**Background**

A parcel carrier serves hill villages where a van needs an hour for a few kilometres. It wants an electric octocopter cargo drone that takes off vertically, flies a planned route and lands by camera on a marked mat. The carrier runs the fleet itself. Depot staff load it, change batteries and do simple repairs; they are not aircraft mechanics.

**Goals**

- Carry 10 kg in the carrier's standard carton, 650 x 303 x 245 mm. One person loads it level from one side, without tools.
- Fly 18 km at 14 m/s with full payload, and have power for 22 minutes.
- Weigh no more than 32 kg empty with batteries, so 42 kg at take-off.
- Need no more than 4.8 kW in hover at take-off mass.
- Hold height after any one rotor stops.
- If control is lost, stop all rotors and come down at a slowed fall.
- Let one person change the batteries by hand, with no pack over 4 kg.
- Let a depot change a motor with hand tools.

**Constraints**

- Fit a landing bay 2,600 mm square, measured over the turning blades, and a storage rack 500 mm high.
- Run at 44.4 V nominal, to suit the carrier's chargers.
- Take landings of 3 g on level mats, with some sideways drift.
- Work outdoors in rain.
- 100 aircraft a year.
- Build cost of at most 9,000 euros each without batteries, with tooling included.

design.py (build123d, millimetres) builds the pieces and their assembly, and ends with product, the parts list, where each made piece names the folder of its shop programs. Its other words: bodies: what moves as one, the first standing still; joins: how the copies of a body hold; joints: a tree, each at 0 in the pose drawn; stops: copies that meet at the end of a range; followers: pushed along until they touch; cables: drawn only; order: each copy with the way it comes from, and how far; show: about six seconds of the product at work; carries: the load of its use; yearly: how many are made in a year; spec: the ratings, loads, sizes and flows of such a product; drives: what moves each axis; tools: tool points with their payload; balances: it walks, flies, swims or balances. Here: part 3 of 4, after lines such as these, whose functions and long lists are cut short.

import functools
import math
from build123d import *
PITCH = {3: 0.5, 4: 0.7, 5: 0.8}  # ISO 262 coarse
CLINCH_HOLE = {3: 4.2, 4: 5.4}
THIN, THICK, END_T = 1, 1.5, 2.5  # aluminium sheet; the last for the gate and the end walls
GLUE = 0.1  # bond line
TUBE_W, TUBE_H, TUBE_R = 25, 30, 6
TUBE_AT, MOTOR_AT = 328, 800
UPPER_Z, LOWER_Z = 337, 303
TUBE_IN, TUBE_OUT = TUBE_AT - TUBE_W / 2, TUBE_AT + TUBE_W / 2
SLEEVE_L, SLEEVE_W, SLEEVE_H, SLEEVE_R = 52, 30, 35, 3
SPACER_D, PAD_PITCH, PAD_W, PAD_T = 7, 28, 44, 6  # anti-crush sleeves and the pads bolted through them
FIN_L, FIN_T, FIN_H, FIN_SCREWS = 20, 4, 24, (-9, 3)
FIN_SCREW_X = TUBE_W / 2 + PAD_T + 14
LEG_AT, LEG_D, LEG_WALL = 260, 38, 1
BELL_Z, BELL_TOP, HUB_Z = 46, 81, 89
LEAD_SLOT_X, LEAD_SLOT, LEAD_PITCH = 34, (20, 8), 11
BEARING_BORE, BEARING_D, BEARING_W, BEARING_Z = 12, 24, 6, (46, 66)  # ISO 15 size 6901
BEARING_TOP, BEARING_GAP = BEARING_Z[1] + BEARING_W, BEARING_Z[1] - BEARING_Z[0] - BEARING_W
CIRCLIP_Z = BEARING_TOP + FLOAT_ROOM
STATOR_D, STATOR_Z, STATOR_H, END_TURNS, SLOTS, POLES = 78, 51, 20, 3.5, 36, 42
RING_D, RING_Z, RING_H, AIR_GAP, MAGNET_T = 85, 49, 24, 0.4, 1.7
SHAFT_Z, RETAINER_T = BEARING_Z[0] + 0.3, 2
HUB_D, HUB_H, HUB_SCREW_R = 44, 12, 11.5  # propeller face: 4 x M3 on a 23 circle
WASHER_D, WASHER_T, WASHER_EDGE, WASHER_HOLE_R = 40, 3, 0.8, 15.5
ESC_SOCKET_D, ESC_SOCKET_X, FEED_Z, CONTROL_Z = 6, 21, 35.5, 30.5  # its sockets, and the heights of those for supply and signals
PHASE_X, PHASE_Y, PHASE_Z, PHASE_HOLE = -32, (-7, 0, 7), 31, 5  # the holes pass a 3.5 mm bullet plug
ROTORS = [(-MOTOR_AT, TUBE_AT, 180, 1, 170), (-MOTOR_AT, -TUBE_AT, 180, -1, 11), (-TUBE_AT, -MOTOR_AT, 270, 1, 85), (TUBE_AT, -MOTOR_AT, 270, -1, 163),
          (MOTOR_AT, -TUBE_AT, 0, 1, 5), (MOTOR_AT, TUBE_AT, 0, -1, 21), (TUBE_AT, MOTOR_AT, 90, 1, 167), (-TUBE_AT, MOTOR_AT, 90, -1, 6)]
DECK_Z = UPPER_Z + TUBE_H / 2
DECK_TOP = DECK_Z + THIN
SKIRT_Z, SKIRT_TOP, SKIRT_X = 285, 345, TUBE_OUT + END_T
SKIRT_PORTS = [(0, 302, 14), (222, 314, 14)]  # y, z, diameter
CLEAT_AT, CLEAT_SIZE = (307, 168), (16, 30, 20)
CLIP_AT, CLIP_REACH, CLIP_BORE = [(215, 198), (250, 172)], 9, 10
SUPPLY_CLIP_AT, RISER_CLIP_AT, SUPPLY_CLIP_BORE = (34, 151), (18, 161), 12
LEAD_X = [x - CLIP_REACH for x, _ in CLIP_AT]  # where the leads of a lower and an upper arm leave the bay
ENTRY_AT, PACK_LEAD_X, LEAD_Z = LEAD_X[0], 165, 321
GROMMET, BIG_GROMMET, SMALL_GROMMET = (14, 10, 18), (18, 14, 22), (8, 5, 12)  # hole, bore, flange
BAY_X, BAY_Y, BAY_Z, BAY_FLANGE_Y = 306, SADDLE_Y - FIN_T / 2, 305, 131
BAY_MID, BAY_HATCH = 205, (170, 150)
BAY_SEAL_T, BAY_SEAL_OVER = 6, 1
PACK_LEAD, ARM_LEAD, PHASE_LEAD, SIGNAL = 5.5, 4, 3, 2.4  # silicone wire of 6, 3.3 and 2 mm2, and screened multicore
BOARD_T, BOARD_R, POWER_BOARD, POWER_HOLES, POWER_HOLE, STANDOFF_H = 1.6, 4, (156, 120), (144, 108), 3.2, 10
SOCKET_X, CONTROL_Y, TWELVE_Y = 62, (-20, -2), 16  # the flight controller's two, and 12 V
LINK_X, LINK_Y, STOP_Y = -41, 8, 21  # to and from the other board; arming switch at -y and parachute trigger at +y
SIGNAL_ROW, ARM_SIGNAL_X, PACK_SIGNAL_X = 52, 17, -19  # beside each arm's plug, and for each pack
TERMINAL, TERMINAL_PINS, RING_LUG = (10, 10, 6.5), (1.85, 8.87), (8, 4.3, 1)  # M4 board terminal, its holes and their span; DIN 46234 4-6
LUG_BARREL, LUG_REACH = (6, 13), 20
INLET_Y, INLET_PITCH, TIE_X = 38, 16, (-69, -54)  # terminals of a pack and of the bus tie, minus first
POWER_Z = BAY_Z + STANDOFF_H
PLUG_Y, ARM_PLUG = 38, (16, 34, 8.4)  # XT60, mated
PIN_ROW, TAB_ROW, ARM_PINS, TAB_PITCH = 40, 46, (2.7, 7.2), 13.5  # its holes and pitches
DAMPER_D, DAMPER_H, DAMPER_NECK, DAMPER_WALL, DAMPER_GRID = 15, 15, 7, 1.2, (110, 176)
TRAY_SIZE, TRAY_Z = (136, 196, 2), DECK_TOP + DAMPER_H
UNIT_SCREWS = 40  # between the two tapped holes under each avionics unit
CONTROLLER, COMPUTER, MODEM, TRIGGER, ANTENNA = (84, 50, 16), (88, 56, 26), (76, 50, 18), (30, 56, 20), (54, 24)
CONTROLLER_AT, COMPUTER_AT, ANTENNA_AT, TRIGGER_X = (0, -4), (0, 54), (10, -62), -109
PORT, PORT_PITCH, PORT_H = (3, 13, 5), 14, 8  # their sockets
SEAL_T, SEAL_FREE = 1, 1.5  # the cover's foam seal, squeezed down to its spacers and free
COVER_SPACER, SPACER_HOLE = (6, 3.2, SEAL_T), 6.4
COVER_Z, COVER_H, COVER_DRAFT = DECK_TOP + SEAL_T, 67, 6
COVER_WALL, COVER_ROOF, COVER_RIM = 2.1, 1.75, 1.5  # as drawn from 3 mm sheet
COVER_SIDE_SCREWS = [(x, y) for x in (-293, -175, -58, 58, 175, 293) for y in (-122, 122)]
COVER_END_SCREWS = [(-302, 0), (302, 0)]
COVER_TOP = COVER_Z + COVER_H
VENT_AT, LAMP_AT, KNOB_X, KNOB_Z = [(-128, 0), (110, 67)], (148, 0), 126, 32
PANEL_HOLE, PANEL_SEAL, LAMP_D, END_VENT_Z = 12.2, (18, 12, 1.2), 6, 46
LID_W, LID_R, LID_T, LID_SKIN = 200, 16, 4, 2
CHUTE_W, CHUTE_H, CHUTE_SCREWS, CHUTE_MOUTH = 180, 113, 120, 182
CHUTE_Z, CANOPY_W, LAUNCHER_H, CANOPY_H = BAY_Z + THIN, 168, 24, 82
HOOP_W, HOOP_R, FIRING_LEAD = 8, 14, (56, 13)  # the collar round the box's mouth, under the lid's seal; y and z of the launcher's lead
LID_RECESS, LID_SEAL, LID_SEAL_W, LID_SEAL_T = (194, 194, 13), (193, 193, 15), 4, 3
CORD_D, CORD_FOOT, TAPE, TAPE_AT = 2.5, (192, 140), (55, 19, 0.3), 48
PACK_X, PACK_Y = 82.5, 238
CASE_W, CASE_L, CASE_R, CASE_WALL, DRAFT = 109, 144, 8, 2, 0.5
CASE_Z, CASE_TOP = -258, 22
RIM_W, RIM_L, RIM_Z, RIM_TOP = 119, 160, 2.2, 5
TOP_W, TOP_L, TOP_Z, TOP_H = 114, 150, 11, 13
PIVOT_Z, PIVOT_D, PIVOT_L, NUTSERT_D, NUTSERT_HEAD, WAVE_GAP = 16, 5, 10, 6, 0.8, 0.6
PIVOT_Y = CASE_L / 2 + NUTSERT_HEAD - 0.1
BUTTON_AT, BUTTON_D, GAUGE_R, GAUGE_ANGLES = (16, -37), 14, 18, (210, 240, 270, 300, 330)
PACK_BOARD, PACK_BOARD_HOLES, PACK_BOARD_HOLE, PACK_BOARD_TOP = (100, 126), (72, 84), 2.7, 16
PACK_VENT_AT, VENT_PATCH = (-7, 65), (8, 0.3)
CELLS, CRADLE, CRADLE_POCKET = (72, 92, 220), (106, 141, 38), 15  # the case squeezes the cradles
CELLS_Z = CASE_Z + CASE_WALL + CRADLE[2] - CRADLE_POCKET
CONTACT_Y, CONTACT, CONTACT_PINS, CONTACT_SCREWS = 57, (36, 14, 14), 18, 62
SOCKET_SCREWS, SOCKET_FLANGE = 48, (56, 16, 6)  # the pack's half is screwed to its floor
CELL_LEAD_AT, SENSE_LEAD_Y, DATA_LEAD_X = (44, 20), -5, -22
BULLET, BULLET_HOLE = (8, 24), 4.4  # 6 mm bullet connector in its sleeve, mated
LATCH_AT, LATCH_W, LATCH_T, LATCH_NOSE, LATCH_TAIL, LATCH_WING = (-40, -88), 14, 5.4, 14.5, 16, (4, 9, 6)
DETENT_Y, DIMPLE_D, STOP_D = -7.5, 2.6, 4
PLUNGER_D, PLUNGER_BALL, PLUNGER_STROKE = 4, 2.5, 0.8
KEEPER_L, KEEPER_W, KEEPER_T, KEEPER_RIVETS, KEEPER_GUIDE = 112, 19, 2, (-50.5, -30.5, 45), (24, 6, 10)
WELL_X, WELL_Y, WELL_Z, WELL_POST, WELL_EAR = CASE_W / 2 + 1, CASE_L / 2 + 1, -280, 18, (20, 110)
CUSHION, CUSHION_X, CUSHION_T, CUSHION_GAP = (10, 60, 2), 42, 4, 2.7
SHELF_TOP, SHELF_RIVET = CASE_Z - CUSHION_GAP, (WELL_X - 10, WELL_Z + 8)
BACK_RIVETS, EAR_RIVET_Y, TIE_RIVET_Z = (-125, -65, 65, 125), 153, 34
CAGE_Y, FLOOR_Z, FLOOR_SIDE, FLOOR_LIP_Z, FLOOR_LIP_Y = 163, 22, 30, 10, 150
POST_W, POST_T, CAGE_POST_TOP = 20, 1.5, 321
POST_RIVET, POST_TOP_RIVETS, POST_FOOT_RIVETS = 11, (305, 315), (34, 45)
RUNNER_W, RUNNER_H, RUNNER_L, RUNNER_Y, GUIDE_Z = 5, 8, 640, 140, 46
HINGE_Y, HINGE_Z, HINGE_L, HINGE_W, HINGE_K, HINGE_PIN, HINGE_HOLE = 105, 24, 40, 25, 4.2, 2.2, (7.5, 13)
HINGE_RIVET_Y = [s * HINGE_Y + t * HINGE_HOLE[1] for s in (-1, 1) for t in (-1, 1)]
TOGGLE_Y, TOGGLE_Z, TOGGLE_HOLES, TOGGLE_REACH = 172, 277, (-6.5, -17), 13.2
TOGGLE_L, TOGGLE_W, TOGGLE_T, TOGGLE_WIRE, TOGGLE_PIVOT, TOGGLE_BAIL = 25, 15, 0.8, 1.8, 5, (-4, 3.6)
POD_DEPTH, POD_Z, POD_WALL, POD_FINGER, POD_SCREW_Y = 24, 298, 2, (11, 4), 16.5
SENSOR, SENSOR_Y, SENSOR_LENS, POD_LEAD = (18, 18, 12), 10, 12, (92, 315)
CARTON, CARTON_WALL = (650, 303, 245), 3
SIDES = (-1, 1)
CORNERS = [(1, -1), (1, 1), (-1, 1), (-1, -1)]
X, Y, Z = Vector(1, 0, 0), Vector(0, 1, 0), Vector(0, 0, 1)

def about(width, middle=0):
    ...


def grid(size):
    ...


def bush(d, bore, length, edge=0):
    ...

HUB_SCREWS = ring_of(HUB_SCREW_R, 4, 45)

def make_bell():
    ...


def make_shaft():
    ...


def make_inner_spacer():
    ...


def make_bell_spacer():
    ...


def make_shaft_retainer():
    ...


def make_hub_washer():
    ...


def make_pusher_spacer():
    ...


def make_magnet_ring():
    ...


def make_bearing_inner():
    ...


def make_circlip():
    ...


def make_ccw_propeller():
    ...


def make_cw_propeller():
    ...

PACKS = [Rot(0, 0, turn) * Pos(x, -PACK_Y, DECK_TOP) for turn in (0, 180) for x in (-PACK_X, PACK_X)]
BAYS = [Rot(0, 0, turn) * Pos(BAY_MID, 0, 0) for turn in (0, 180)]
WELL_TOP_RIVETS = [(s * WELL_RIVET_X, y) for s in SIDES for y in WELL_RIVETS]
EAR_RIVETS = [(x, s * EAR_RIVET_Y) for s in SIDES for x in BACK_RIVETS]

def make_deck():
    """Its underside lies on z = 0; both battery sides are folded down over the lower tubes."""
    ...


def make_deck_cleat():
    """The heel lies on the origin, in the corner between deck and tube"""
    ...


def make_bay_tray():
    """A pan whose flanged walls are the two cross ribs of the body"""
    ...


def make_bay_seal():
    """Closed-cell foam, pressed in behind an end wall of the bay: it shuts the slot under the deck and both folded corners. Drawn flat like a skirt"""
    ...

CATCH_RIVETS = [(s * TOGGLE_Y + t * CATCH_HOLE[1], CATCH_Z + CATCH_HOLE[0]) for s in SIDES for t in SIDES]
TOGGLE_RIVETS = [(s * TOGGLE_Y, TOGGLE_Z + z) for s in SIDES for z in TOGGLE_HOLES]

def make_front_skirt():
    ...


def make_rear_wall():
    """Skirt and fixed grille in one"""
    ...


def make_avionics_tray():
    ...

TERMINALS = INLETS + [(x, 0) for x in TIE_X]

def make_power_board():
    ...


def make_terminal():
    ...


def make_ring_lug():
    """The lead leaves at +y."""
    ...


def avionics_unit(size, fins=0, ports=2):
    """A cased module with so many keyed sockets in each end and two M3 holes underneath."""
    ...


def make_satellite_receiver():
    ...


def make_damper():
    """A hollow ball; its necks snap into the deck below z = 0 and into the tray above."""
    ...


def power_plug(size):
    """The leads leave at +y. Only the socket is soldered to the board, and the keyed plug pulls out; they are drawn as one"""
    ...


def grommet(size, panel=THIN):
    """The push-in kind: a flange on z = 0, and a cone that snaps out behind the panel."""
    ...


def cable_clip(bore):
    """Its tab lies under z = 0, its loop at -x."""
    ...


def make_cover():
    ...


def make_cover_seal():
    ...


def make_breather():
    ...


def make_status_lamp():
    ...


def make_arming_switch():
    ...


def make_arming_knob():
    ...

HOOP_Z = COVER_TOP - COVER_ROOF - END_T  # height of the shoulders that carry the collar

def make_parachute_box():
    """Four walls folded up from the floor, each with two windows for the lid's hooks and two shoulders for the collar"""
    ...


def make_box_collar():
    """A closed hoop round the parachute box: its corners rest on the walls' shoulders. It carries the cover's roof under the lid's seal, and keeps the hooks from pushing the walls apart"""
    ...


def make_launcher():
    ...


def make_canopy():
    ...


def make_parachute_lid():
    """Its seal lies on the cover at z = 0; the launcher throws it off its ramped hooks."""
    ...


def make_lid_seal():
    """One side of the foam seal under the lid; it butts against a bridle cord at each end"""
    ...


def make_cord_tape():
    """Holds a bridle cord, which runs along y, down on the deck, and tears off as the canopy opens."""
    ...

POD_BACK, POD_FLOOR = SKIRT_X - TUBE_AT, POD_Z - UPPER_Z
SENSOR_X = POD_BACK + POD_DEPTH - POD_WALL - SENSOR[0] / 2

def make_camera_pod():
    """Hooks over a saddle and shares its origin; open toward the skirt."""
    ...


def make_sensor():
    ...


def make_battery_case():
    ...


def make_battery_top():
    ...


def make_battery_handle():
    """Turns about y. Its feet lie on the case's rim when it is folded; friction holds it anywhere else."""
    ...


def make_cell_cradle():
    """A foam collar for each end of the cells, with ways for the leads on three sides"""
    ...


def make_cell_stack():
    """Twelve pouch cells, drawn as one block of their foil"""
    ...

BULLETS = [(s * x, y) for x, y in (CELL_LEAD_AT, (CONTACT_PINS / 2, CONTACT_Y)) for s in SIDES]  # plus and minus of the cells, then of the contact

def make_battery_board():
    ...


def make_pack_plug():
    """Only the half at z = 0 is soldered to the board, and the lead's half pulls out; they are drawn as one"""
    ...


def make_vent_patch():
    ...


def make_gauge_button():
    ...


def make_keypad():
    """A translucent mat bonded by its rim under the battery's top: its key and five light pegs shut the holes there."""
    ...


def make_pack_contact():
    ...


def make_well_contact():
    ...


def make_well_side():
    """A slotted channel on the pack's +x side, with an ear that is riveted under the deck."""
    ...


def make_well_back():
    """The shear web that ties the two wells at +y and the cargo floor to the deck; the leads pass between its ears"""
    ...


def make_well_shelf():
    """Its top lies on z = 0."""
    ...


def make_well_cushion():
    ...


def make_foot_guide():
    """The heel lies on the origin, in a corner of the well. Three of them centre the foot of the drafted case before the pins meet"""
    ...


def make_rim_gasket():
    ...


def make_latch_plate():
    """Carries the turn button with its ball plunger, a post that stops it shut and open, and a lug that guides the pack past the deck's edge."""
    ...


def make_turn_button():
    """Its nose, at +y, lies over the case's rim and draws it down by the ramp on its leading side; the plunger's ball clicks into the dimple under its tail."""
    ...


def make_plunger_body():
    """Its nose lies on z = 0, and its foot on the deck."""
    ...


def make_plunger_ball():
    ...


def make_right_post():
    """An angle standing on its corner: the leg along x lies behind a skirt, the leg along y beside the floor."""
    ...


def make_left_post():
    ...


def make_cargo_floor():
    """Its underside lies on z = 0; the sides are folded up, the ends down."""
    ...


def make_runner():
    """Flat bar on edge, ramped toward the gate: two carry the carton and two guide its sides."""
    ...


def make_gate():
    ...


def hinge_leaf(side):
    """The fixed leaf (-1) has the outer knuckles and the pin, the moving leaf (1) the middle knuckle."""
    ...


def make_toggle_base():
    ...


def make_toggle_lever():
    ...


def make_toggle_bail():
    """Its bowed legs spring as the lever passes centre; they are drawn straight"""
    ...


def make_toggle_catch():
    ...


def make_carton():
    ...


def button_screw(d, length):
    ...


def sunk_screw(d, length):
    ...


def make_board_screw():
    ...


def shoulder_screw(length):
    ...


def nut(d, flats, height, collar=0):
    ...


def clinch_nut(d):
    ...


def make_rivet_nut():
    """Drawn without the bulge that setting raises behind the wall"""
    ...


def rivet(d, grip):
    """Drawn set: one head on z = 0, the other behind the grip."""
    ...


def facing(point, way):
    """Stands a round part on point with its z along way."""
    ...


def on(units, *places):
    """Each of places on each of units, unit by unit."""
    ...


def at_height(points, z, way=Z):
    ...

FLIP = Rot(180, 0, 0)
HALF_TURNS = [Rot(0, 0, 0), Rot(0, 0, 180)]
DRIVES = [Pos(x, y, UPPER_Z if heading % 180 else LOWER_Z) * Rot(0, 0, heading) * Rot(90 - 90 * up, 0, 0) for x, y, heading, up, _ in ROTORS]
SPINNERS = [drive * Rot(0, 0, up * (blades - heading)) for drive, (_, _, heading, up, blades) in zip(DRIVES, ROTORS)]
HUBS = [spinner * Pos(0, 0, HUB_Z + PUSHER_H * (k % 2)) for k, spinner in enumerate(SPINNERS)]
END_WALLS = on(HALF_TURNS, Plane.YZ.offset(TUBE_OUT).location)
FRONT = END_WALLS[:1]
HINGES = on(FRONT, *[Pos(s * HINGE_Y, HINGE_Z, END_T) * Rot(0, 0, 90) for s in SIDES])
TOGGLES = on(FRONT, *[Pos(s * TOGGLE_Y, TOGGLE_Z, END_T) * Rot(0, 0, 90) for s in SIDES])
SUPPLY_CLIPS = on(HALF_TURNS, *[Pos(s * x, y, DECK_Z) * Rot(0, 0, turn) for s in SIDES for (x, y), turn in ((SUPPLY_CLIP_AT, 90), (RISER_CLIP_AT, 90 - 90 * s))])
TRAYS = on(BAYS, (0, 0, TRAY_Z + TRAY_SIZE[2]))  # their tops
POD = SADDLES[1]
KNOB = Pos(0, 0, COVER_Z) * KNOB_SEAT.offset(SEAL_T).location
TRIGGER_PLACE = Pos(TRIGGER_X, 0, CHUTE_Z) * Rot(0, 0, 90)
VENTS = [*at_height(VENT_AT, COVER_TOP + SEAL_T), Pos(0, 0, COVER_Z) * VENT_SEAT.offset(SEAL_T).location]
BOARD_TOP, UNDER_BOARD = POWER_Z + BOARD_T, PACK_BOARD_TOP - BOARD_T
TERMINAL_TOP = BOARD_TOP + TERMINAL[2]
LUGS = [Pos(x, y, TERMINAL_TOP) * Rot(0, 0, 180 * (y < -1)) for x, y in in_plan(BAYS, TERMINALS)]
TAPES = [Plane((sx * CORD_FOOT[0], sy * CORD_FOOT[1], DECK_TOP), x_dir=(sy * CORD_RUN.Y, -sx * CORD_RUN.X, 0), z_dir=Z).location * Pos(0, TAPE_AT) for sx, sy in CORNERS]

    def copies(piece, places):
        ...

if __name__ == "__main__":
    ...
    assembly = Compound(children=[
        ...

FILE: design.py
        *copies(make_circlip(), on(DRIVES, (0, 0, CIRCLIP_Z))),  # Circlip
        *copies(make_bearing_inner(), on(SPINNERS, *[(0, 0, z) for z in BEARING_Z])),  # Bearing inner
        *copies(make_inner_spacer(), on(SPINNERS, (0, 0, BEARING_Z[0] + BEARING_W))),  # Inner spacer
        *copies(make_bell_spacer(), on(SPINNERS, (0, 0, BEARING_TOP))),  # Bell spacer
        *copies(make_bell(), SPINNERS),  # Bell
        *copies(make_magnet_ring(), on(SPINNERS, (0, 0, RING_Z))),  # Magnet ring
        *copies(make_shaft(), SPINNERS),  # Shaft
        *copies(make_shaft_retainer(), on(SPINNERS, (0, 0, BEARING_Z[0] - RETAINER_T))),  # Shaft retainer
        *copies(button_screw(5, 10), on(SPINNERS, facing((0, 0, BEARING_Z[0] - RETAINER_T), -Z))),  # Shaft screw
        *copies(make_pusher_spacer(), on(SPINNERS[1::2], (0, 0, HUB_Z))),  # Pusher spacer
        *copies(make_ccw_propeller(), on(HUBS[0::2], (0, 0, HUB_H / 2))),  # CCW propeller
        *copies(make_cw_propeller(), on(HUBS[1::2], Pos(0, 0, HUB_H / 2) * FLIP)),  # CW propeller
        *copies(make_hub_washer(), on(HUBS, (0, 0, HUB_H))),  # Hub washer
        *copies(sunk_screw(3, 20), on(HUBS[0::2], *at_height(HUB_SCREWS, HUB_H + WASHER_T))),  # Hub screw
        *copies(sunk_screw(3, 30), on(HUBS[1::2], *at_height(HUB_SCREWS, HUB_H + WASHER_T))),  # Pusher screw

        Pos(0, 0, DECK_Z) * make_deck(),  # Deck-1
        END_WALLS[0] * make_front_skirt(),  # Front skirt-1
        END_WALLS[1] * make_rear_wall(),  # Rear wall-1
        *copies(grommet((GROMMET[0], 0, GROMMET[2]), END_T), on(FRONT, *[(y, z, END_T) for y, z, _ in SKIRT_PORTS])),  # Port plug
        *copies(make_deck_cleat(), on(HALF_TURNS, *[(TUBE_IN, s * CLEAT_AT[1], DECK_Z) for s in SIDES])),  # Deck cleat
        *copies(cable_clip(CLIP_BORE), on(HALF_TURNS, *[(x, s * y, DECK_Z) for s in SIDES for x, y in CLIP_AT])),  # Cable clip
        *copies(cable_clip(SUPPLY_CLIP_BORE), SUPPLY_CLIPS),  # Supply clip

        *copies(rivet(3, 2), on(HALF_TURNS, *[(x, s * y, DECK_TOP) for s in SIDES for x, y in (*CLIP_AT, SUPPLY_CLIP_AT, RISER_CLIP_AT)])),  # Clip rivet
        *copies(rivet(3, 2), on(HALF_TURNS, *[(CLEAT_AT[0], s * CLEAT_AT[1], DECK_TOP) for s in SIDES])),  # Cleat rivet
        Pos(0, 0, BAY_Z) * make_bay_tray(),  # Bay tray-1
        *copies(button_screw(3, 6), [facing((sx * (TUBE_AT - FIN_SCREW_X), sy * (BAY_Y - THIN), UPPER_Z + z), -sy * Y) for sy in SIDES for sx in SIDES for z in FIN_SCREWS]),  # Bay screw
        *copies(make_bay_seal(), on(END_WALLS, (0, 0, BAY_X - THIN - BAY_SEAL_T - TUBE_OUT))),  # Bay seal
        *copies(grommet(GROMMET), [facing((sx * x, sy * BAY_Y, LEAD_Z), sy * Y) for sy in SIDES for sx in SIDES for x in LEAD_X]),  # Bay grommet
        *copies(grommet(BIG_GROMMET), [facing((sx * PACK_LEAD_X, sy * BAY_Y, LEAD_Z), sy * Y) for sy in SIDES for sx in SIDES]),  # Supply grommet
        *copies(grommet(SMALL_GROMMET), [facing((BAY_X, *POD_LEAD), X), facing((-CHUTE_W / 2, FIRING_LEAD[0], CHUTE_Z + FIRING_LEAD[1]), -X)]),  # Signal grommet
        facing((SKIRT_X, *POD_LEAD), X) * grommet(SMALL_GROMMET, END_T),  # Skirt grommet-1
        *copies(clinch_nut(3), at_height(COVER_SIDE_SCREWS, DECK_Z - THIN, -Z) + at_height(COVER_END_SCREWS, DECK_Z, -Z)),  # Cover nut
        *copies(bush(CLINCH_HOLE[3], 3, STANDOFF_H), on(BAYS, *at_height(grid(POWER_HOLES), BAY_Z))),  # Standoff
        *copies(make_power_board(), on(BAYS, (0, 0, POWER_Z))),  # Power board
        *copies(button_screw(3, 6), on(BAYS, *at_height(grid(POWER_HOLES), POWER_Z + BOARD_T))),  # Power screw
        *copies(power_plug(ARM_PLUG), on(BAYS, *[Pos(x - BAY_MID, s * PLUG_Y, POWER_Z + BOARD_T) * Rot(0, 0, 90 - 90 * s) for s in SIDES for x in LEAD_X])),  # Arm plug
        *copies(make_terminal(), on(BAYS, *[(x, y, BOARD_TOP) for x, y in TERMINALS])),  # Terminal
        *copies(make_ring_lug(), LUGS),  # Ring lug
        *copies(button_screw(4, 6), on(LUGS, (0, 0, RING_LUG[2]))),  # Terminal screw
        *copies(make_damper(), on(BAYS, *at_height(grid(DAMPER_GRID), DECK_TOP))),  # Damper
        *copies(make_avionics_tray(), on(BAYS, (0, 0, TRAY_Z))),  # Avionics tray
        *copies(avionics_unit(CONTROLLER, ports=3), on(TRAYS, CONTROLLER_AT)),  # Flight controller
        *copies(make_satellite_receiver(), on(TRAYS, ANTENNA_AT)),  # Satellite receiver
        TRAYS[0] * Pos(*COMPUTER_AT) * avionics_unit(COMPUTER, 9),  # Vision computer-1
        TRAYS[1] * Pos(*COMPUTER_AT) * avionics_unit(MODEM),  # Radio modem-1
        *copies(button_screw(3, 8), on(on(TRAYS, CONTROLLER_AT, COMPUTER_AT, ANTENNA_AT), *at_height([(x, 0) for x in about(UNIT_SCREWS)], -TRAY_SIZE[2], -Z))),  # Unit screw
        TRIGGER_PLACE * avionics_unit((TRIGGER[1], TRIGGER[0], TRIGGER[2])),  # Parachute trigger-1
        *copies(button_screw(3, 6), at_height([(TRIGGER_X, y) for y in about(UNIT_SCREWS)], BAY_Z, -Z)),  # Trigger screw
        Pos(0, 0, CHUTE_Z) * make_parachute_box(),  # Parachute box-1
        Pos(0, 0, HOOP_Z) * make_box_collar(),  # Box collar-1
        Pos(0, 0, CHUTE_Z + THIN) * make_launcher(),  # Launcher-1
        *copies(button_screw(4, 10), at_height(grid((CHUTE_SCREWS, CHUTE_SCREWS)), BAY_Z, -Z)),  # Launcher screw
        Pos(0, 0, CHUTE_Z + THIN + LAUNCHER_H) * make_canopy(),  # Canopy-1
        Pos(0, 0, DECK_TOP) * make_cover_seal(),  # Cover seal-1
        *copies(bush(*COVER_SPACER), at_height(COVER_SIDE_SCREWS + COVER_END_SCREWS, DECK_TOP)),  # Cover spacer
        Pos(0, 0, COVER_Z) * make_cover(),  # Cover-1
        *copies(button_screw(3, 8), at_height(COVER_SIDE_SCREWS + COVER_END_SCREWS, COVER_Z + COVER_RIM)),  # Cover screw
        *copies(make_lid_seal(), [Pos(0, 0, COVER_TOP + LID_T - LID_SKIN - LID_SEAL_T) * Rot(0, 0, 90 * k) for k in range(4)]),  # Lid seal
        Pos(0, 0, COVER_TOP) * make_parachute_lid(),  # Parachute lid-1
        *copies(make_cord_tape(), TAPES),  # Cord tape
        *copies(make_breather(), VENTS),  # Breather
        *copies(bush(*PANEL_SEAL), on(VENTS, FLIP)),  # Breather seal
        *copies(nut(12, 15, 3), [seat * facing((0, 0, -SEAL_T - t), -Z) for seat, t in zip([*VENTS, KNOB], (COVER_ROOF, COVER_ROOF, COVER_WALL, COVER_WALL))]),  # Panel nut
        Pos(*LAMP_AT, COVER_TOP + GLUE) * make_status_lamp(),  # Status lamp-1
        KNOB * FLIP * bush(*PANEL_SEAL),  # Switch seal-1
        KNOB * make_arming_switch(),  # Arming switch-1
        KNOB * make_arming_knob(),  # Arming knob-1
        POD * make_camera_pod(),  # Camera pod-1
        *copies(button_screw(3, 10), on([POD], *[(-(TUBE_W + PAD_T) / 2, s * POD_SCREW_Y, SLEEVE_H / 2 + POD_FINGER[1]) for s in SIDES])),  # Pod screw
        POD * Pos(SENSOR_X, -SENSOR_Y, POD_FLOOR + POD_WALL) * make_sensor(),  # Landing camera-1
        POD * Pos(SENSOR_X, SENSOR_Y, POD_FLOOR + POD_WALL) * make_sensor(),  # Rangefinder-1

        *copies(make_well_side(), on(PACKS, *HALF_TURNS)),  # Well side
        *copies(rivet(3, 2), on(PACKS, *WELL_TOP_RIVETS)),  # Well rivet
        *copies(make_well_shelf(), on(PACKS, (0, 0, SHELF_TOP))),  # Well shelf
        *copies(rivet(3, 2.5), on(PACKS, *[facing((s * SHELF_RIVET[0], -WELL_Y - THIN, SHELF_RIVET[1]), -Y) for s in SIDES])),  # Shelf rivet
        *copies(make_well_back(), HALF_TURNS[::-1]),  # Well back
        *copies(rivet(3, 3.5), on(PACKS, *[facing((s * SHELF_RIVET[0], PACK_Y - CAGE_Y, SHELF_RIVET[1]), Y) for s in SIDES])),  # Back rivet
        *copies(rivet(3, 2), at_height(EAR_RIVETS, DECK_TOP)),  # Ear rivet
        *copies(make_well_cushion(), on(PACKS, *[(s * CUSHION_X, 0, SHELF_TOP) for s in SIDES])),  # Well cushion
        *copies(make_foot_guide(), on(PACKS, *[Pos(sx * WELL_X, sy * WELL_Y, SHELF_TOP) * Rot(0, 0, 90 * k) for k, (sx, sy) in enumerate(CORNERS[1:])])),  # Foot guide
        *copies(make_well_contact(), on(PACKS, (0, CONTACT_Y, SHELF_TOP - THICK))),  # Well contact
        *copies(button_screw(3, 6), on(PACKS, *[(x, CONTACT_Y, SHELF_TOP) for x in about(CONTACT_SCREWS)])),  # Contact screw
        *copies(make_rim_gasket(), PACKS),  # Rim gasket
        *copies(make_latch_plate(), on(PACKS, (0, LATCH_AT[1]))),  # Latch plate
        *copies(rivet(3, 3), on(PACKS, *[(x, LATCH_AT[1], KEEPER_T) for x in KEEPER_RIVETS])),  # Plate rivet
        *copies(make_plunger_body(), on(PACKS, (LATCH_AT[0], LATCH_AT[1] + DETENT_Y, RIM_TOP))),  # Plunger body
        *copies(make_plunger_ball(), on(PACKS, (LATCH_AT[0], LATCH_AT[1] + DETENT_Y, RIM_TOP))),  # Plunger ball
        *copies(make_turn_button(), on(PACKS, (*LATCH_AT, RIM_TOP))),  # Turn button
        *copies(bush(10, 5.3, WAVE_GAP), on(PACKS, (*LATCH_AT, RIM_TOP + LATCH_T))),  # Button washer
        *copies(shoulder_screw(LATCH_T + WAVE_GAP), on(PACKS, (*LATCH_AT, RIM_TOP))),  # Button pivot
        *copies(make_battery_case(), PACKS),  # Battery case
        *copies(make_pack_contact(), on(PACKS, (0, CONTACT_Y, CASE_Z))),  # Pack contact
        *copies(button_screw(3, 8), on(PACKS, *at_height([(x, CONTACT_Y) for x in about(SOCKET_SCREWS)], CASE_Z, -Z))),  # Socket screw
        *copies(make_pack_plug(), on(PACKS, *at_height(BULLETS, UNDER_BOARD, -Z))),  # Pack plug
        *copies(make_vent_patch(), on(PACKS, (*PACK_VENT_AT, CASE_TOP))),  # Vent patch
        *copies(make_cell_cradle(), on(PACKS, (0, 0, CASE_Z + CASE_WALL), Pos(0, 0, CELLS_Z + CELLS[2] + CRADLE[2] - CRADLE_POCKET) * Rot(0, 180, 0))),  # Cell cradle
        *copies(make_cell_stack(), on(PACKS, (0, 0, CELLS_Z))),  # Cell stack
        *copies(make_battery_top(), PACKS),  # Battery top
        *copies(make_keypad(), on(PACKS, (0, 0, CASE_TOP))),  # Keypad
        *copies(make_battery_board(), on(PACKS, (0, 0, PACK_BOARD_TOP - BOARD_T))),  # Battery board
        *copies(make_board_screw(), on(PACKS, *at_height(grid(PACK_BOARD_HOLES), PACK_BOARD_TOP - BOARD_T, -Z))),  # Board screw
        *copies(make_gauge_button(), on(PACKS, (*BUTTON_AT, PACK_BOARD_TOP))),  # Gauge button
        *copies(make_rivet_nut(), on(PACKS, *[facing((0, s * (PIVOT_Y - NUTSERT_HEAD), PIVOT_Z), s * Y) for s in SIDES])),  # Rivet nut
        *copies(bush(10, 5.3, WAVE_GAP), on(PACKS, *[facing((0, s * TOP_L / 2, PIVOT_Z), s * Y) for s in SIDES])),  # Handle washer
        *copies(make_battery_handle(), on(PACKS, (0, 0, PIVOT_Z))),  # Battery handle
        *copies(shoulder_screw(PIVOT_L), on(PACKS, *[facing((0, s * PIVOT_Y, PIVOT_Z), s * Y) for s in SIDES])),  # Handle pivot

        *copies(make_right_post(), on(HALF_TURNS, Pos(TUBE_OUT, CAGE_Y, FLOOR_Z) * Rot(0, 0, 90))),  # Right post
        *copies(make_left_post(), on(HALF_TURNS, Pos(TUBE_OUT, -CAGE_Y, FLOOR_Z) * Rot(0, 0, 180))),  # Left post
        *copies(rivet(3, 4), on(END_WALLS, *[(s * (CAGE_Y + POST_RIVET), z, END_T) for s in SIDES for z in POST_TOP_RIVETS])),  # Post rivet
        Pos(0, 0, FLOOR_Z) * make_cargo_floor(),  # Cargo floor-1
        *copies(rivet(3, 2.5), [facing((sx * (TUBE_OUT - POST_RIVET), sy * (CAGE_Y + POST_T), z), sy * Y) for sy in SIDES for sx in SIDES for z in POST_FOOT_RIVETS]),  # Floor rivet
        *copies(rivet(3, 2), [facing((x, s * (CAGE_Y + THIN), TIE_RIVET_Z), s * Y) for s in SIDES for x in BACK_RIVETS]),  # Tie rivet
        *copies(rivet(3, 3.5), on(END_WALLS[1:], *[(y, HINGE_Z - HINGE_HOLE[0], END_T) for y in HINGE_RIVET_Y])),  # Wall rivet
        *copies(make_runner(), [Pos(0, s * RUNNER_Y, FLOOR_Z + THIN) for s in SIDES] + [Pos(0, s * (CAGE_Y - THIN), GUIDE_Z) * Rot(90 * s, 0, 0) for s in SIDES]),  # Runner
        FRONT[0] * make_gate(),  # Gate-1
        *copies(hinge_leaf(-1), HINGES),  # Fixed leaf
        *copies(hinge_leaf(1), HINGES),  # Moving leaf
        *copies(rivet(3, 2), on(FRONT, *[(y, HINGE_Z - HINGE_HOLE[0], END_T + 1) for y in HINGE_RIVET_Y])),  # Sill rivet
        *copies(rivet(3, 3.5), on(FRONT, *[(y, HINGE_Z + HINGE_HOLE[0], END_T + 1) for y in HINGE_RIVET_Y])),  # Gate rivet
        *copies(make_toggle_base(), TOGGLES),  # Toggle base
        *copies(make_toggle_lever(), TOGGLES),  # Toggle lever
        *copies(make_toggle_bail(), TOGGLES),  # Toggle bail
        *copies(rivet(2.4, END_T + TOGGLE_T), on(FRONT, *at_height(TOGGLE_RIVETS, 0, -Z))),  # Toggle rivet
        *copies(make_toggle_catch(), on(TOGGLES, (TOGGLE_REACH, 0))),  # Toggle catch
        *copies(rivet(2.4, END_T + TOGGLE_T + POST_T), on(FRONT, *[(y, z, END_T + TOGGLE_T) for y, z in CATCH_RIVETS])),  # Catch rivet
        Pos(0, 0, FLOOR_Z + THIN + RUNNER_H) * make_carton(),  # Carton-1
    ])


# ---------------------------------------------------------------- parts list

AL, SHEET, FLAME_SAFE = "aluminium 6061-T6", "aluminium 5052-H32", "PC-ABS V0"
SILVER, PALE = "aluminium", "#d2d4d3 paint"
MADE = [
    (AL, "#19191b paint", "Upper tube, Lower tube"),
    (AL, SILVER, "Corner node, Crush sleeve, Saddle, Right brace, Left brace, Brace cap, Leg bracket, Right post, Left post, Runner, Latch plate, Box collar"),
    (AL, SILVER, "Motor mount, Motor base, Bell, Outer spacer, Inner spacer, Bell spacer, Shaft retainer, Pusher spacer, Hub washer"),
    (AL, PALE, "Leg"),
    (AL, "#c4c6cb paint", "Front skirt, Rear wall"),
    (AL, "#b4b496 paint", "Gate"),
    (AL, "#6b5443 paint", "Turn button"),
    ("stainless steel 303", "stainless steel", "Shaft"),
    (SHEET, PALE, "Deck"),
    (SHEET, SILVER, "Deck cleat, Bay tray, Parachute box, Well side, Well shelf, Well back, Cargo floor"),
    ("phenolic laminate", "#2b2b2b plastic", "Avionics tray"),
    ("FR4", "green plastic", "Power board, Battery board"),
    ("ASA", "white plastic", "Cover"),
    (FLAME_SAFE, "#8d8f92 plastic", "Battery case"),
    (FLAME_SAFE, "#e6e6e0 plastic", "Battery top"),
    (FLAME_SAFE, "white plastic", "Battery handle"),
    ("PA12", "black plastic", "Parachute lid, Camera pod, Foot guide"),
    ("PC", "#cfc48e plastic", "Lamp lens"),
    ("TPU", "#a9aaa6 rubber", "Keypad"),
    ("foam", "#c8c8c8 rubber", "Cover seal"),
    ("foam", "#9a9a9a rubber", "Well cushion"),
    ("foam", "dark grey rubber", "Cell cradle, Rim gasket, Lid seal, Bay seal"),
    ("rubber EPDM", "black rubber", "Lead seal"),
]
STANDARD = {
    "ISO7380 M3x6": "Deck screw, Bay screw, Power screw, Trigger screw, Contact screw", "ISO7380 M3x8": "Unit screw, Cover screw, Socket screw", "ISO7380 M3x10": "Pod screw",
    "ISO7380 M3x20": "Controller screw", "ISO7380 M4x6": "Terminal screw", "ISO7380 M4x10": "Launcher screw", "ISO7380 M4x35": "Pad bolt", "ISO7380 M4x40": "Node bolt",
    "ISO7380 M5x10": "Shaft screw", "ISO4762 M3x10": "Cap screw", "ISO4762 M4x40": "Mount bolt", "ISO4762 M4x50": "Leg bolt", "ISO10642 M3x20": "Hub screw", "ISO10642 M3x30": "Pusher screw",
    "ISO10511 M4": "Node nut, Leg nut", "TAPPING 2.2x6.5": "Board screw", "CLINCH M3": "Cover nut", "STANDOFF M3x10": "Standoff",
    "BEARING 6901": "Bearing inner, Bearing outer",
    "RIVET 3x2": "Clip rivet, Cleat rivet, Well rivet, Ear rivet, Tie rivet, Sill rivet", "RIVET 3x2.5": "Shelf rivet, Floor rivet", "RIVET 3x3": "Plate rivet",
    "RIVET 3x3.5": "Back rivet, Wall rivet, Gate rivet", "RIVET 3x4": "Post rivet", "RIVET 2.4x3.3": "Toggle rivet", "RIVET 2.4x4.8": "Catch rivet",
}


def thread(d, x, y, z0, z1, male=False):
    return {"male": male, "d": d, "pitch": PITCH.get(d, 1), "from": [x, y, z0], "to": [x, y, z1]}


def bought(what, material, finish, grams, *threads, **more):
    return {"bought": what, "material": material, "finish": finish, "grams": grams, **({"threads": list(threads)} if threads else {}), **more}


UNIT_THREADS = [thread(3, x, 0, 0, 7) for x in about(UNIT_SCREWS)]
MOTOR = "frameless outrunner motor 78 x 20, 36 slots, 42 magnets, 100 KV, 50 V 40 A, leads with 3.5 mm bullet plugs"
LATCH = "over-centre latch 40 x 15 with wire bail, 200 N"
PLUNGER = "smooth ball plunger 4 x 5, stainless, 3 to 6 N"
UNITS = {
    "Stator": bought(MOTOR, "electrical steel", "copper", 360),
    "Magnet ring": bought(MOTOR, "steel", "nickel", 130),
    "Speed controller": bought("potted sensorless FOC speed controller, 12S 60 A, two CAN inputs, bullet sockets, with position LED", "aluminium", "black plastic", 45),
    "CCW propeller": bought("carbon propeller 30 x 10 inch, CCW", "carbon fibre", "#262628 plastic", 97),
    "CW propeller": bought("carbon propeller 30 x 10 inch, CW", "carbon fibre", "#262628 plastic", 97),
    "Circlip": bought("bore circlip DIN 472 24 x 1.2, groove 25.2 x 1.3", "spring steel", "blackened steel", 1.4, flexible=True),
    "Preload washer": bought("three-turn wave spring washer for a 24 mm bearing, 23.7 x 20 x 0.35, 4.4 free, 120 N at 3", "spring steel", "blackened steel", 1.1),  # drawn as the ring that it fills when fitted
    "Bolt sleeve": bought("nylon spacer sleeve 6 x 4.2 x 27", "PA6", "black plastic", 0.4),
    "Foot": bought("rubber ferrule for 38 mm tube, 8 mm sole with a steel washer moulded in", "rubber", "#c8c8c8 rubber", 27),
    "Tube grommet, Bay grommet": bought("push-in rubber grommet for a 14 mm hole, 14 x 10, 1 mm panel", "rubber", "black rubber", 0.8, flexible=True),
    "Supply grommet": bought("push-in rubber grommet for an 18 mm hole, 18 x 14, 1 mm panel", "rubber", "black rubber", 1.2, flexible=True),
    "Signal grommet": bought("push-in rubber grommet for an 8 mm hole, 8 x 5, 1 mm panel", "rubber", "black rubber", 0.5, flexible=True),
    "Skirt grommet": bought("push-in rubber grommet for an 8 mm hole, 8 x 5, 2.5 mm panel", "rubber", "black rubber", 0.5, flexible=True),
    "Port plug": bought("push-in rubber grommet, blind, for a 14 mm hole, 2.5 mm panel", "rubber", "black rubber", 1.2, flexible=True),
    "Cable clip": bought("nylon P-clip 10 mm", "PA6", "black plastic", 0.6),
    "Supply clip": bought("nylon P-clip 12 mm", "PA6", "black plastic", 0.7),
    "Arm plug": bought("XT60 plug and board socket, 30 A, 60 A peak", "PA6", "yellow plastic", 8),
    "Terminal": bought("board screw terminal M4, 10 x 10, eight pins, 85 A", "brass", "nickel", 4.5, thread(4, 0, 0, TERMINAL[2], 0)),
    "Ring lug": bought("crimp ring terminal DIN 46234 4-6, with a red or black sleeve", "copper", "nickel", 1.5),
    "Pack plug": bought("6 mm bullet plug and board socket, sleeved, 100 A; plus and minus are fitted with opposite genders", "brass", "black plastic", 7),
    "Damper": bought("hollow silicone damper ball 15 x 15 for 7 mm holes, 30 Shore A, 1.2 N/mm, for 50 to 100 g", "silicone", "black rubber", 1.2, flexible=True),
    "Flight controller": bought("flight controller, three IMUs, two barometers, two supply inputs, two motor CAN buses, 5 V 3 W", "ABS", "#e06a1b plastic", 50, *UNIT_THREADS),
    "Satellite receiver": bought("RTK satellite receiver with antenna and moving-base heading, 5 V 1 W", "ABS", "black plastic", 50, *UNIT_THREADS),
    "Vision computer": bought("vision computer in a finned case, 12 V 10 W", "aluminium", "dark grey paint", 130, *UNIT_THREADS),
    "Radio modem": bought("radio and cellular modem with built-in antennas, 12 V 5 W", "ABS", "#30507a plastic", 60, *UNIT_THREADS),
    "Parachute trigger": bought("parachute trigger with its own supply, inertial sensor and two stop contacts, 5 V 1 W", "ABS", "red plastic", 40, *UNIT_THREADS),
    "Launcher": bought("parachute launcher, gas generator and lifting bag", "aluminium", "dark grey paint", 330, *[thread(4, x, y, 0, 10) for x, y in grid((CHUTE_SCREWS, CHUTE_SCREWS))]),
    "Canopy": bought("packed parachute, 18 m2, for 45 kg", "fabric", "orange fabric", 900),
    "Breather": bought("membrane breather M12 x 1", "stainless steel", "stainless steel", 8, thread(12, 0, 0, 0, -10, True)),
    "Panel nut": bought("panel nut M12 x 1", "brass", "nickel", 2, thread(12, 0, 0, 0, 3)),
    "Cover spacer": bought("nylon spacer washer 6 x 3.2 x 1", "PA6", "white plastic", 0.03),
    "Switch seal, Breather seal": bought("sealing washer 18 x 12 x 1.2, EPDM", "rubber EPDM", "black rubber", 0.2),
    "Status lamp": bought("LED indicator 6 mm, 5 V 0.1 W", "PC", "black plastic", 1),
    "Arming switch": bought("two-pole rotary arming switch M12 with detents and knob, 24 V 2 A", "brass", "black plastic", 12, thread(12, 0, 0, 0, -10, True)),
    "Arming knob": bought("two-pole rotary arming switch M12 with detents and knob, 24 V 2 A", "ABS", "black plastic", 7),
    "Landing camera": bought("landing camera module, 5 V 1 W", "aluminium", "black plastic", 14),
    "Rangefinder": bought("laser rangefinder module, 5 V 0.5 W", "ABS", "black plastic", 10),
    "Cell stack": bought("semi-solid lithium battery 12S, 44.4 V 12 Ah, 70 A peak, charged to 50.4 V, with balance lead and thermistor", "aluminium", "#3a62a8 plastic", 2100),
    "Pack contact": bought("blind-mate power connector 120 A with four data pins, socket", "PA6-GF30", "black plastic", 19,
                           *[thread(3, x, 0, CASE_WALL, CASE_WALL + SOCKET_FLANGE[2]) for x in about(SOCKET_SCREWS)]),
    "Well contact": bought("blind-mate power connector 120 A with four data pins, plug that floats by 1 mm", "PA6-GF30", "black plastic", 20, *[thread(3, x, 0, 0, -5) for x in about(CONTACT_SCREWS)]),
    "Gauge button": bought("tactile switch 12 x 12 x 4.3", "PA6", "black plastic", 1),
    "Vent patch": bought("membrane vent 8 mm on a self-adhesive polyester ring", "PET", "dark grey plastic", 0.02),
    "Cord tape": bought("cloth adhesive tape 19 mm, 55 long", "fabric", "#e9e7dc fabric", 0.2),
    "Plunger body": bought(PLUNGER, "stainless steel", "stainless steel", 0.3),
    "Plunger ball": bought(PLUNGER, "hardened steel", "stainless steel", 0.06),
    "Rivet nut": bought("short knurled rivet nut M4 for plastics", "steel", "zinc steel", 1.1, thread(4, 0, 0, 0, -7)),
    # wave washers are drawn flat, at their fitted height
    "Button washer, Handle washer": bought("light wave spring washer 10 x 5.3 x 0.15, 1.4 free, 30 N at 0.6", "spring steel", "stainless steel", 0.15, flexible=True),
    "Handle pivot": bought("shoulder screw 5 x 10, M4, 12.9", "alloy steel 12.9", "stainless steel", 4, thread(4, 0, 0, -2, -8, True)),
    "Button pivot": bought("shoulder screw 5 x 6, M4, 12.9", "alloy steel 12.9", "blackened steel", 3.4, thread(4, 0, 0, -2, -8, True)),
    "Fixed leaf, Moving leaf": bought("butt hinge 40 x 25 x 1, steel, 2 screws a leaf, 4 kg a pair", "zinc steel", "zinc steel", 5.4),
    "Toggle base, Toggle lever": bought(LATCH, "zinc steel", "zinc steel", 2),
    "Toggle bail": bought(LATCH, "zinc steel", "zinc steel", 1),
    "Toggle catch": bought("hook plate for an over-centre latch, 15 wide, 250 N", "zinc steel", "zinc steel", 1.1),
    "Carton": bought("empty parcel carton 650 x 303 x 245", "card", "#96745a paint", 500, prop=True),
}
PIECES = {
    **{name: {"folder": name.lower().replace(" ", "_"), "material": material, "finish": finish} for material, finish, names in MADE for name in names.split(", ")},
    **{name: {"bought": size, "finish": SILVER if "RIVET" in size else "stainless steel"} for size, names in STANDARD.items() for name in names.split(", ")},
    **{name: unit for names, unit in UNITS.items() for name in names.split(", ")},
    "Base screw": {"bought": "ISO7380 M4x10", "finish": "blackened steel"},
}


# ---------------------------------------------------------------- bodies, joins and joints


def of(name, units, each=1):
    """The copies of a piece that belong to the numbered units, which have so many each."""
    return [f"{name}-{(unit - 1) * each + k + 1}" for unit in ([units] if isinstance(units, int) else units) for k in range(each)]


def every(name, count):
    return of(name, 1, count)


def joined(how, name, count, host, hosts=1):
    """Joins count copies to their hosts, the same number to each."""
    return [[f"{name}-{k + 1}", f"{host}-{k * hosts // count + 1}", how] for k in range(count)]


def spot(place, *point):
    return (place * Pos(*point)).position


def way(place, direction):
    return [round(v, 6) for v in spot(place, *direction) - place.position]


def joint(name, kind, parent, place, point, axis, **more):
    return {"name": name, "type": kind, "on": parent, "moves": name, "at": spot(place, *point), "axis": way(place, axis), **more}


EIGHT, FOUR, BOTH = range(1, 9), range(1, 5), (1, 2)
UPRIGHT = EIGHT[0::2]
GATE_OPEN, BUTTON_OPEN, LEVER_OPEN, HANDLE_OVER, ARMED, CARTON_OUT = 90, 90, 130, 171, 90, 420
UNLATCHED = {f"latch {k}": LEVER_OPEN for k in BOTH}
bodies, joints, stops = {"frame": ["Deck-1"]}, [], []

for k, drive in zip(EIGHT, DRIVES):
    pair = (k + 1) // 2
    hub = [*of("CCW propeller", pair), *of("Hub screw", pair, 4)] if k in UPRIGHT else [*of("CW propeller", pair), *of("Pusher spacer", pair), *of("Pusher screw", pair, 4)]
    turning = ("Bell", "Magnet ring", "Shaft", "Inner spacer", "Bell spacer", "Shaft retainer", "Shaft screw", "Hub washer")
    bodies[f"rotor {k}"] = [*[f"{name}-{k}" for name in turning], *of("Bearing inner", k, 2), *hub]
    joints.append(joint(f"rotor {k}", "hinge", "frame", drive, (0, 0, STATOR_Z), Z))

for k, pack in zip(FOUR, PACKS):
    counts = {"Battery case": 1, "Battery top": 1, "Cell stack": 1, "Cell cradle": 2, "Pack contact": 1, "Battery board": 1, "Board screw": 4, "Gauge button": 1,
              "Keypad": 1, "Rivet nut": 2, "Handle pivot": 2, "Handle washer": 2, "Socket screw": 2, "Pack plug": 4, "Vent patch": 1}
    bodies[f"battery {k}"] = [copy for name, each in counts.items() for copy in of(name, k, each)]
    bodies[f"handle {k}"], bodies[f"button {k}"], bodies[f"detent {k}"] = of("Battery handle", k), of("Turn button", k), of("Plunger ball", k)
    joints += [
        joint(f"button {k}", "hinge", "frame", pack, (*LATCH_AT, RIM_TOP), Z, range=[0, BUTTON_OPEN], holds_by=[f"Plunger ball-{k}", f"Turn button-{k}"]),
        joint(f"detent {k}", "slide", "frame", pack, (LATCH_AT[0], LATCH_AT[1] + DETENT_Y, RIM_TOP), -Z, range=[0, PLUNGER_STROKE]),
        joint(f"battery {k}", "slide", "frame", pack, (0, 0, 0), Z, range=[0, -WELL_Z], comes_out=True, after={f"button {k}": BUTTON_OPEN}, holds_by="hand"),  # the turn button locks it at 0
        joint(f"handle {k}", "hinge", f"battery {k}", pack, (0, 0, PIVOT_Z), -Y, range=[0, HANDLE_OVER], holds_by=[f"Handle washer-{2 * k}", f"Battery handle-{k}"]),
    ]
    stops += [{"joint": f"handle {k}", "at": at, "between": [f"Battery handle-{k}", f"{stop}-{k}"]} for at, stop in ((0, "Battery case"), (HANDLE_OVER, "Button pivot"))]
    stops += [{"joint": f"button {k}", "at": at, "between": [f"Turn button-{k}", f"Latch plate-{k}"]} for at in (0, BUTTON_OPEN)]

bodies["gate"] = ["Gate-1", *every("Moving leaf", 2), *every("Gate rivet", 4), *every("Toggle base", 2), *every("Toggle rivet", 4)]
bodies["parcel"], bodies["arming"] = ["Carton-1"], ["Arming knob-1"]
joints += [
    # the gate has no stop: open, it lies on the ground on its latch levers, a degree past flat
    joint("gate", "hinge", "frame", HINGES[0], (0, 0, HINGE_K / 2), -Y, range=[0, GATE_OPEN], after=UNLATCHED, holds_by=["Toggle bail-1", "Toggle catch-1"]),
    joint("parcel", "slide", "frame", Pos(), (0, 0, FLOOR_Z + THIN + RUNNER_H), X, range=[0, CARTON[0] + 40], comes_out=True, after={**UNLATCHED, "gate": GATE_OPEN}),
    joint("arming", "hinge", "frame", KNOB, (0, 0, 0), Z, range=[0, ARMED], holds_by=["Arming switch-1", "Arming knob-1"]),
]
for k, toggle in zip(BOTH, TOGGLES):
    bodies[f"latch {k}"], bodies[f"bail {k}"] = of("Toggle lever", k), of("Toggle bail", k)
    joints += [
        joint(f"latch {k}", "hinge", "gate", toggle, (0, 0, TOGGLE_PIVOT), Y, range=[0, LEVER_OPEN], holds_by=[f"Toggle base-{k}", f"Toggle lever-{k}"]),
        joint(f"bail {k}", "hinge", f"latch {k}", toggle, (TOGGLE_BAIL[0], 0, TOGGLE_BAIL[1]), -Y, range=[-10, LEVER_OPEN]),
    ]

joins = [
    *joined("glue", "Corner node", 4, "Upper tube", 2), *[[f"Corner node-{k}", f"Lower tube-{tube}", "glue"] for k, tube in zip(FOUR, (1, 2, 2, 1))],
    *joined("glue", "Crush sleeve", 16, "Upper tube", 2), *joined("glue", "Deck cleat", 4, "Upper tube", 2), *joined("glue", "Lower tube", 2, "Deck"),
    *[[f"Motor mount-{k}", f"Upper tube-{1 + (x < 0)}" if heading % 180 else f"Lower tube-{1 + (y > 0)}", "glue"] for k, (x, y, heading, *_) in zip(EIGHT, ROTORS)],
    *joined("press", "Foot", 4, "Leg", 4), *joined("glue", "Runner", 4, "Cargo floor"),
    *joined("glue", "Stator", 8, "Motor base", 8), *joined("glue", "Lamp lens", 8, "Motor base", 8), *joined("glue", "Lead seal", 8, "Motor mount", 8),
    *[[f"Bearing outer-{2 * k - 1}", f"Motor base-{k}", "glue"] for k in EIGHT],
    *joined("glue", "Magnet ring", 8, "Bell", 8), *joined("press", "Shaft", 8, "Bell", 8), *joined("press", "Bearing inner", 16, "Shaft", 8),
    *joined("glue", "Shaft screw", 8, "Shaft", 8),  # thread lock; every screw in tapped metal has it, and only these are listed
    *joined("press", "Cover nut", 12, "Bay tray"), *[[copy, "Deck-1", "press"] for copy in of("Cover nut", (13, 14))],
    *joined("snap", "Damper", 8, "Deck"), *joined("snap", "Damper", 8, "Avionics tray", 2), *joined("press", "Standoff", 8, "Bay tray"), *joined("glue", "Bay seal", 2, "Bay tray"),
    *joined("solder", "Arm plug", 8, "Power board", 2), *joined("solder", "Terminal", 12, "Power board", 2), *joined("solder", "Gauge button", 4, "Battery board", 4),
    *joined("solder", "Pack plug", 16, "Battery board", 4), *joined("glue", "Cell cradle", 8, "Cell stack", 4), *[[f"Cell cradle-{2 * k - 1}", f"Battery case-{k}", "glue"] for k in FOUR],
    *joined("crimp", "Rivet nut", 8, "Battery case", 4), *joined("glue", "Well cushion", 8, "Well shelf", 4), *joined("glue", "Rim gasket", 4, "Deck"),
    *[[copy, f"Well side-{2 * k - first}", "glue"] for k in FOUR for copy, first in zip(of("Foot guide", k, 3), (1, 0, 0))],
    *joined("glue", "Plunger body", 4, "Latch plate", 4), *joined("glue", "Vent patch", 4, "Battery top", 4), *joined("glue", "Cord tape", 4, "Deck"),
    *joined("glue", "Keypad", 4, "Battery top", 4), *joined("glue", "Lid seal", 4, "Parachute lid"),
    ["Landing camera-1", "Camera pod-1", "glue"], ["Rangefinder-1", "Camera pod-1", "glue"], ["Status lamp-1", "Cover-1", "glue"],
    ["Canopy-1", "Launcher-1", "rests"], ["Box collar-1", "Parachute box-1", "glue"], ["Parachute lid-1", "Parachute box-1", "snap"],
]


# ---------------------------------------------------------------- cables

RED, BLACK = "red rubber", "black rubber"


def cable(d, finish, points, place=Pos(), body="frame"):
    """Straight runs from point to point, joined by bends of a little over three diameters."""
    points = [spot(place, *point) for point in points]
    runs = [(b - a).normalized() for a, b in zip(points, points[1:])]
    through = [(points[0], runs[0])]
    for corner, before, after in zip(points[1:], runs, runs[1:]):
        back = max(3.05 * d * math.tan(math.radians(before.get_angle(after)) / 2), 1)
        through += [(corner - before * back, before), (corner + after * back, after)]
    through.append((points[-1], runs[-1]))
    return {"d": d, "finish": finish, "through": [[body, [round(v, 2) for v in point], [round(v, 3) for v in run]] for point, run in through]}


def arm_leads(rotor, drive):
    """Plus, minus and signal: plug, bay wall, clip under the deck, along the tube, out of its end and back into the motor's base.

    They are drawn in from the bay one by one, the signal plug first and then the two 5.5 mm bullets, which all pass the 10 mm grommets and clips.
    The loop at the arm's tip is their slack for plugging in before the motor is set down."""
    x, y, heading, up, _ = rotor
    upper = heading % 180 != 0
    sx, sy, lane, clip = math.copysign(1, x), math.copysign(1, y), LEAD_X[upper], CLIP_AT[upper][1]
    level, high, start, end = UPPER_Z if upper else LOWER_Z, DECK_Z - CLIP_BORE / 2 - 1, PLUG_Y + ARM_PLUG[1], ESC_SOCKET_X
    leads = []
    for d, finish, side in ((ARM_LEAD, RED, 1), (ARM_LEAD, BLACK, -1), (SIGNAL, BLACK, 0)):
        aside, rise, across, track = (-0.6, 2.1 * side, 6, 7 * side) if side else (2.9, 0, -3, 7)
        run, entry, middle = lane + aside, ENTRY_AT + aside, TUBE_AT + across
        if side:
            pin = lane + sx * sy * side * ARM_PINS[1] / 2  # seen from the board's middle, plus is the right-hand pin of every socket
            points = [(pin, start + more, LEAD_Z) for more in (0, 5)]
        else:
            points = [(lane + ARM_SIGNAL_X, SIGNAL_ROW + more, BOARD_TOP + lift) for more, lift in ((0, 0), (0, 15), (18, 15))]
        points += [(run, BAY_Y - 8, LEAD_Z + rise), (run, BAY_Y + 14, LEAD_Z + rise), (run, clip - 16, high + rise)]
        in_tube = [(entry, middle, level + rise), (ENTRY_AT + 18, middle, level + track), (TUBE_AT + 40, middle, level + track)]
        if upper:
            points += [(run, entry, high + rise), (run + 22, entry, high + rise), (TUBE_IN - 14, entry, level + rise), *[(b, a, z) for a, b, z in in_tube]]
        else:
            points += [(run, clip + 16, high + rise), (run, TUBE_IN - 16, level + rise), *in_tube]
        if side:
            loop = [(a, side * LEAD_PITCH / 2, z) for a, z in ((-150, -9), (54, -9), (LEAD_SLOT_X, 15), (LEAD_SLOT_X, FEED_Z), (end, FEED_Z))]
        else:
            loop = [(-150, 9, -4), (51, 9, -4), (51, 0, 11), (LEAD_SLOT_X, 0, 11), (LEAD_SLOT_X, 0, CONTROL_Z), (end, 0, CONTROL_Z)]
        leads.append(cable(d, finish, [(sx * a, sy * b, z) for a, b, z in points] + [spot(drive, *point) for point in loop]))
    return leads


def supply_leads(sx, sy):
    """Minus, plus and data: from the contact under a well, up between the wells, through two clips under the deck and along the bay to the power board.

    Their 8 mm ring lugs and the data plug go ahead through the 12 mm clips and the 14 mm grommet."""
    low, high = DECK_TOP + SHELF_TOP - 12, DECK_Z - SUPPLY_CLIP_BORE / 2 - 1
    riser, y, outside = RISER_CLIP_AT[0] - CLIP_REACH, PACK_Y - CONTACT_Y, SUPPLY_CLIP_AT[1] - CLIP_REACH
    path = [(PACK_X - CONTACT[0] / 2, y, low), (riser, y, low), (riser, y, high), (riser, outside, high), (PACK_X, outside, high),
            (PACK_LEAD_X - 35, outside, LEAD_Z), (PACK_LEAD_X, outside, LEAD_Z), (PACK_LEAD_X, BAY_Y - 10, LEAD_Z)]

    def lead(d, shifts, tail):
        points = [Vector(point) + shift for point, shift in zip(path, shifts)] + tail
        return cable(d, BLACK, [(sx * a, sy * b, z) for a, b, z in points])

    power = [lead(PACK_LEAD, [(0, 2 * s, 2 * s), *[(2 * s, 2 * s, 2 * s)] * 7], [(PACK_LEAD_X + s * INLET_PITCH / 2, INLET_Y + LUG_REACH + more, LUG_Z) for more in (8, 0)]) for s in SIDES]
    tail = [(BAY_MID + PACK_SIGNAL_X, SIGNAL_ROW + more, BOARD_TOP + lift) for more, lift in ((28, 2), (14, 15), (0, 15), (0, 0))]
    return [*power, lead(SIGNAL, [(0, -3, 3), (3, -3, 3), (3, -3, -3), *[(3, 3, -3)] * 5], tail)]


def pack_leads(pack, body):
    """They hang slack beside the cells, so that all plugs go into the board with the top held 65 mm above the case."""
    top, tip, foot = CELLS_Z + CELLS[2], UNDER_BOARD - BULLET[1], CASE_Z + CONTACT[2]
    zigzag = [(0, -42), (38, -70), (-38, -124), (38, -178), (0, -206)]
    coil = [(0, SENSE_LEAD_Y, UNDER_BOARD), (0, SENSE_LEAD_Y, 0), (0, 30, 0), (21, 30, -2), (21, -30, -5), (-21, -30, -7), (-21, 10, -9), (-21, 30, top)]
    data = [(DATA_LEAD_X, CONTACT_Y, UNDER_BOARD), (DATA_LEAD_X, CONTACT_Y + 6, tip), *[(a, CONTACT_Y + 6, z) for a, z in zigzag[1:]], (0, CONTACT_Y, foot)]
    leads = [(PHASE_LEAD, "white rubber", coil), (SIGNAL, BLACK, data)]
    for finish, side in zip((RED, BLACK), SIDES):
        x, y, pin = side * CELL_LEAD_AT[0], CELL_LEAD_AT[1], side * CONTACT_PINS / 2
        leads.append((PACK_LEAD, finish, [(x, y, tip), (x, y, top - 100), (x, -y, top - 100), (x, -y, top - 50), (side * CELLS[0] / 2, -y, top - 22)]))
        leads.append((PACK_LEAD, finish, [(pin, CONTACT_Y, tip), *[(pin + a, CONTACT_Y, z) for a, z in zigzag], (pin, CONTACT_Y, foot)]))
    return [cable(*lead, pack, body) for lead in leads]


def bridle(sx, sy):
    """From the canopy under the lid's corner, over the deck, and once round the upper tube outside its node."""
    lid, deck, node, tie = COVER_TOP + 1.4, DECK_TOP + 1.4, UPPER_Z + SLEEVE_H / 2 + 1.5, TUBE_AT + SLEEVE_L / 2 + 3
    w, h = TUBE_W / 2 + 1.6, TUBE_H / 2 + 1.6
    path = [(55, 55, CHUTE_Z + THIN + LAUNCHER_H + CANOPY_H), (84, 84, lid), (101, 101, lid), (120, 109, lid), (*CORD_FOOT, deck), (LEG_AT, LEG_AT, deck), (290, 298, node), (318, tie - 9, node),
            (TUBE_AT, tie, node), (TUBE_AT + w, tie, UPPER_Z + h), (TUBE_AT + w, tie, UPPER_Z - h), (TUBE_AT - w, tie + 2, UPPER_Z - h), (TUBE_AT - w, tie + 2, UPPER_Z + h), (TUBE_AT + 2, tie + 2, UPPER_Z + h)]
    return cable(CORD_D, "#d9c398 fabric", [(sx * a, sy * b, z) for a, b, z in path])


PORT_Z, LUG_Z = TRAY_Z + TRAY_SIZE[2] + PORT_H, TERMINAL_TOP + LUG_BARREL[0] / 2 - 0.5
PORT_X, PORT_Y = (CONTROLLER[0] + PORT[0]) / 2, [CONTROLLER_AT[1] + k * PORT_PITCH for k in (-1, 0, 1)]  # the flight controller's sockets
cables = [bridle(*corner) for corner in CORNERS]
for rotor, drive in zip(ROTORS, DRIVES):
    cables += arm_leads(rotor, drive)
    cables += [cable(PHASE_LEAD, BLACK, [(-ESC_SOCKET_X, y, PHASE_Z), (PHASE_X, y, PHASE_Z), (PHASE_X, y, STATOR_Z - END_TURNS)], drive) for y in PHASE_Y]
for k, pack, corner in zip(FOUR, PACKS, CORNERS):
    cables += supply_leads(*corner) + pack_leads(pack, f"battery {k}")
for bay, unit in zip(BAYS, (COMPUTER, MODEM)):
    end, near = (unit[0] + PORT[0]) / 2, COMPUTER_AT[1] - PORT_PITCH / 2
    cables += [cable(SIGNAL, BLACK, points, bay) for points in (
        *[[(SOCKET_X, y, BOARD_TOP), (SOCKET_X, y, 335), (76, port, 349), (76, port, PORT_Z), (PORT_X, port, PORT_Z)] for y, port in zip(CONTROL_Y, PORT_Y)],
        [(SOCKET_X, TWELVE_Y, BOARD_TOP), (SOCKET_X, TWELVE_Y, 335), (76, near, 358), (76, near, PORT_Z), (end, near, PORT_Z)],
        [(-end, near, PORT_Z), (-58, near, PORT_Z), (-58, PORT_Y[2], PORT_Z), (-PORT_X, PORT_Y[2], PORT_Z)],
        [(ANTENNA_AT[0] - ANTENNA[0] / 2, ANTENNA_AT[1], PORT_Z), (-55, ANTENNA_AT[1], PORT_Z), (-55, PORT_Y[0], PORT_Z), (-PORT_X, PORT_Y[0], PORT_Z)])]
INNER_PORT, LINK_AT, GAP_Y = BAY_MID - PORT_X, BAY_MID + LINK_X, (CHUTE_W / 2 + BAY_Y - THIN) / 2
# the bus tie passes the parachute box at +y, the two links at -y
for d, finish, half in (
        *[(PACK_LEAD, finish, [(BAY_MID + x, y, z) for y, z in ((LUG_REACH, LUG_Z), (LUG_REACH + 6, LUG_Z), (55, high), (GAP_Y, high))]) for finish, x, high in zip((BLACK, RED), TIE_X, (336, 343))],
        *[(SIGNAL, BLACK, [(LINK_AT, y, BOARD_TOP), (LINK_AT, y, z), (x, y, z), (x, -GAP_Y, z)]) for x, y, z in ((104, LINK_Y, 341), (108, -LINK_Y, 337))]):
    cables.append(cable(d, finish, half + [(-x, y, z) for x, y, z in half[::-1]]))
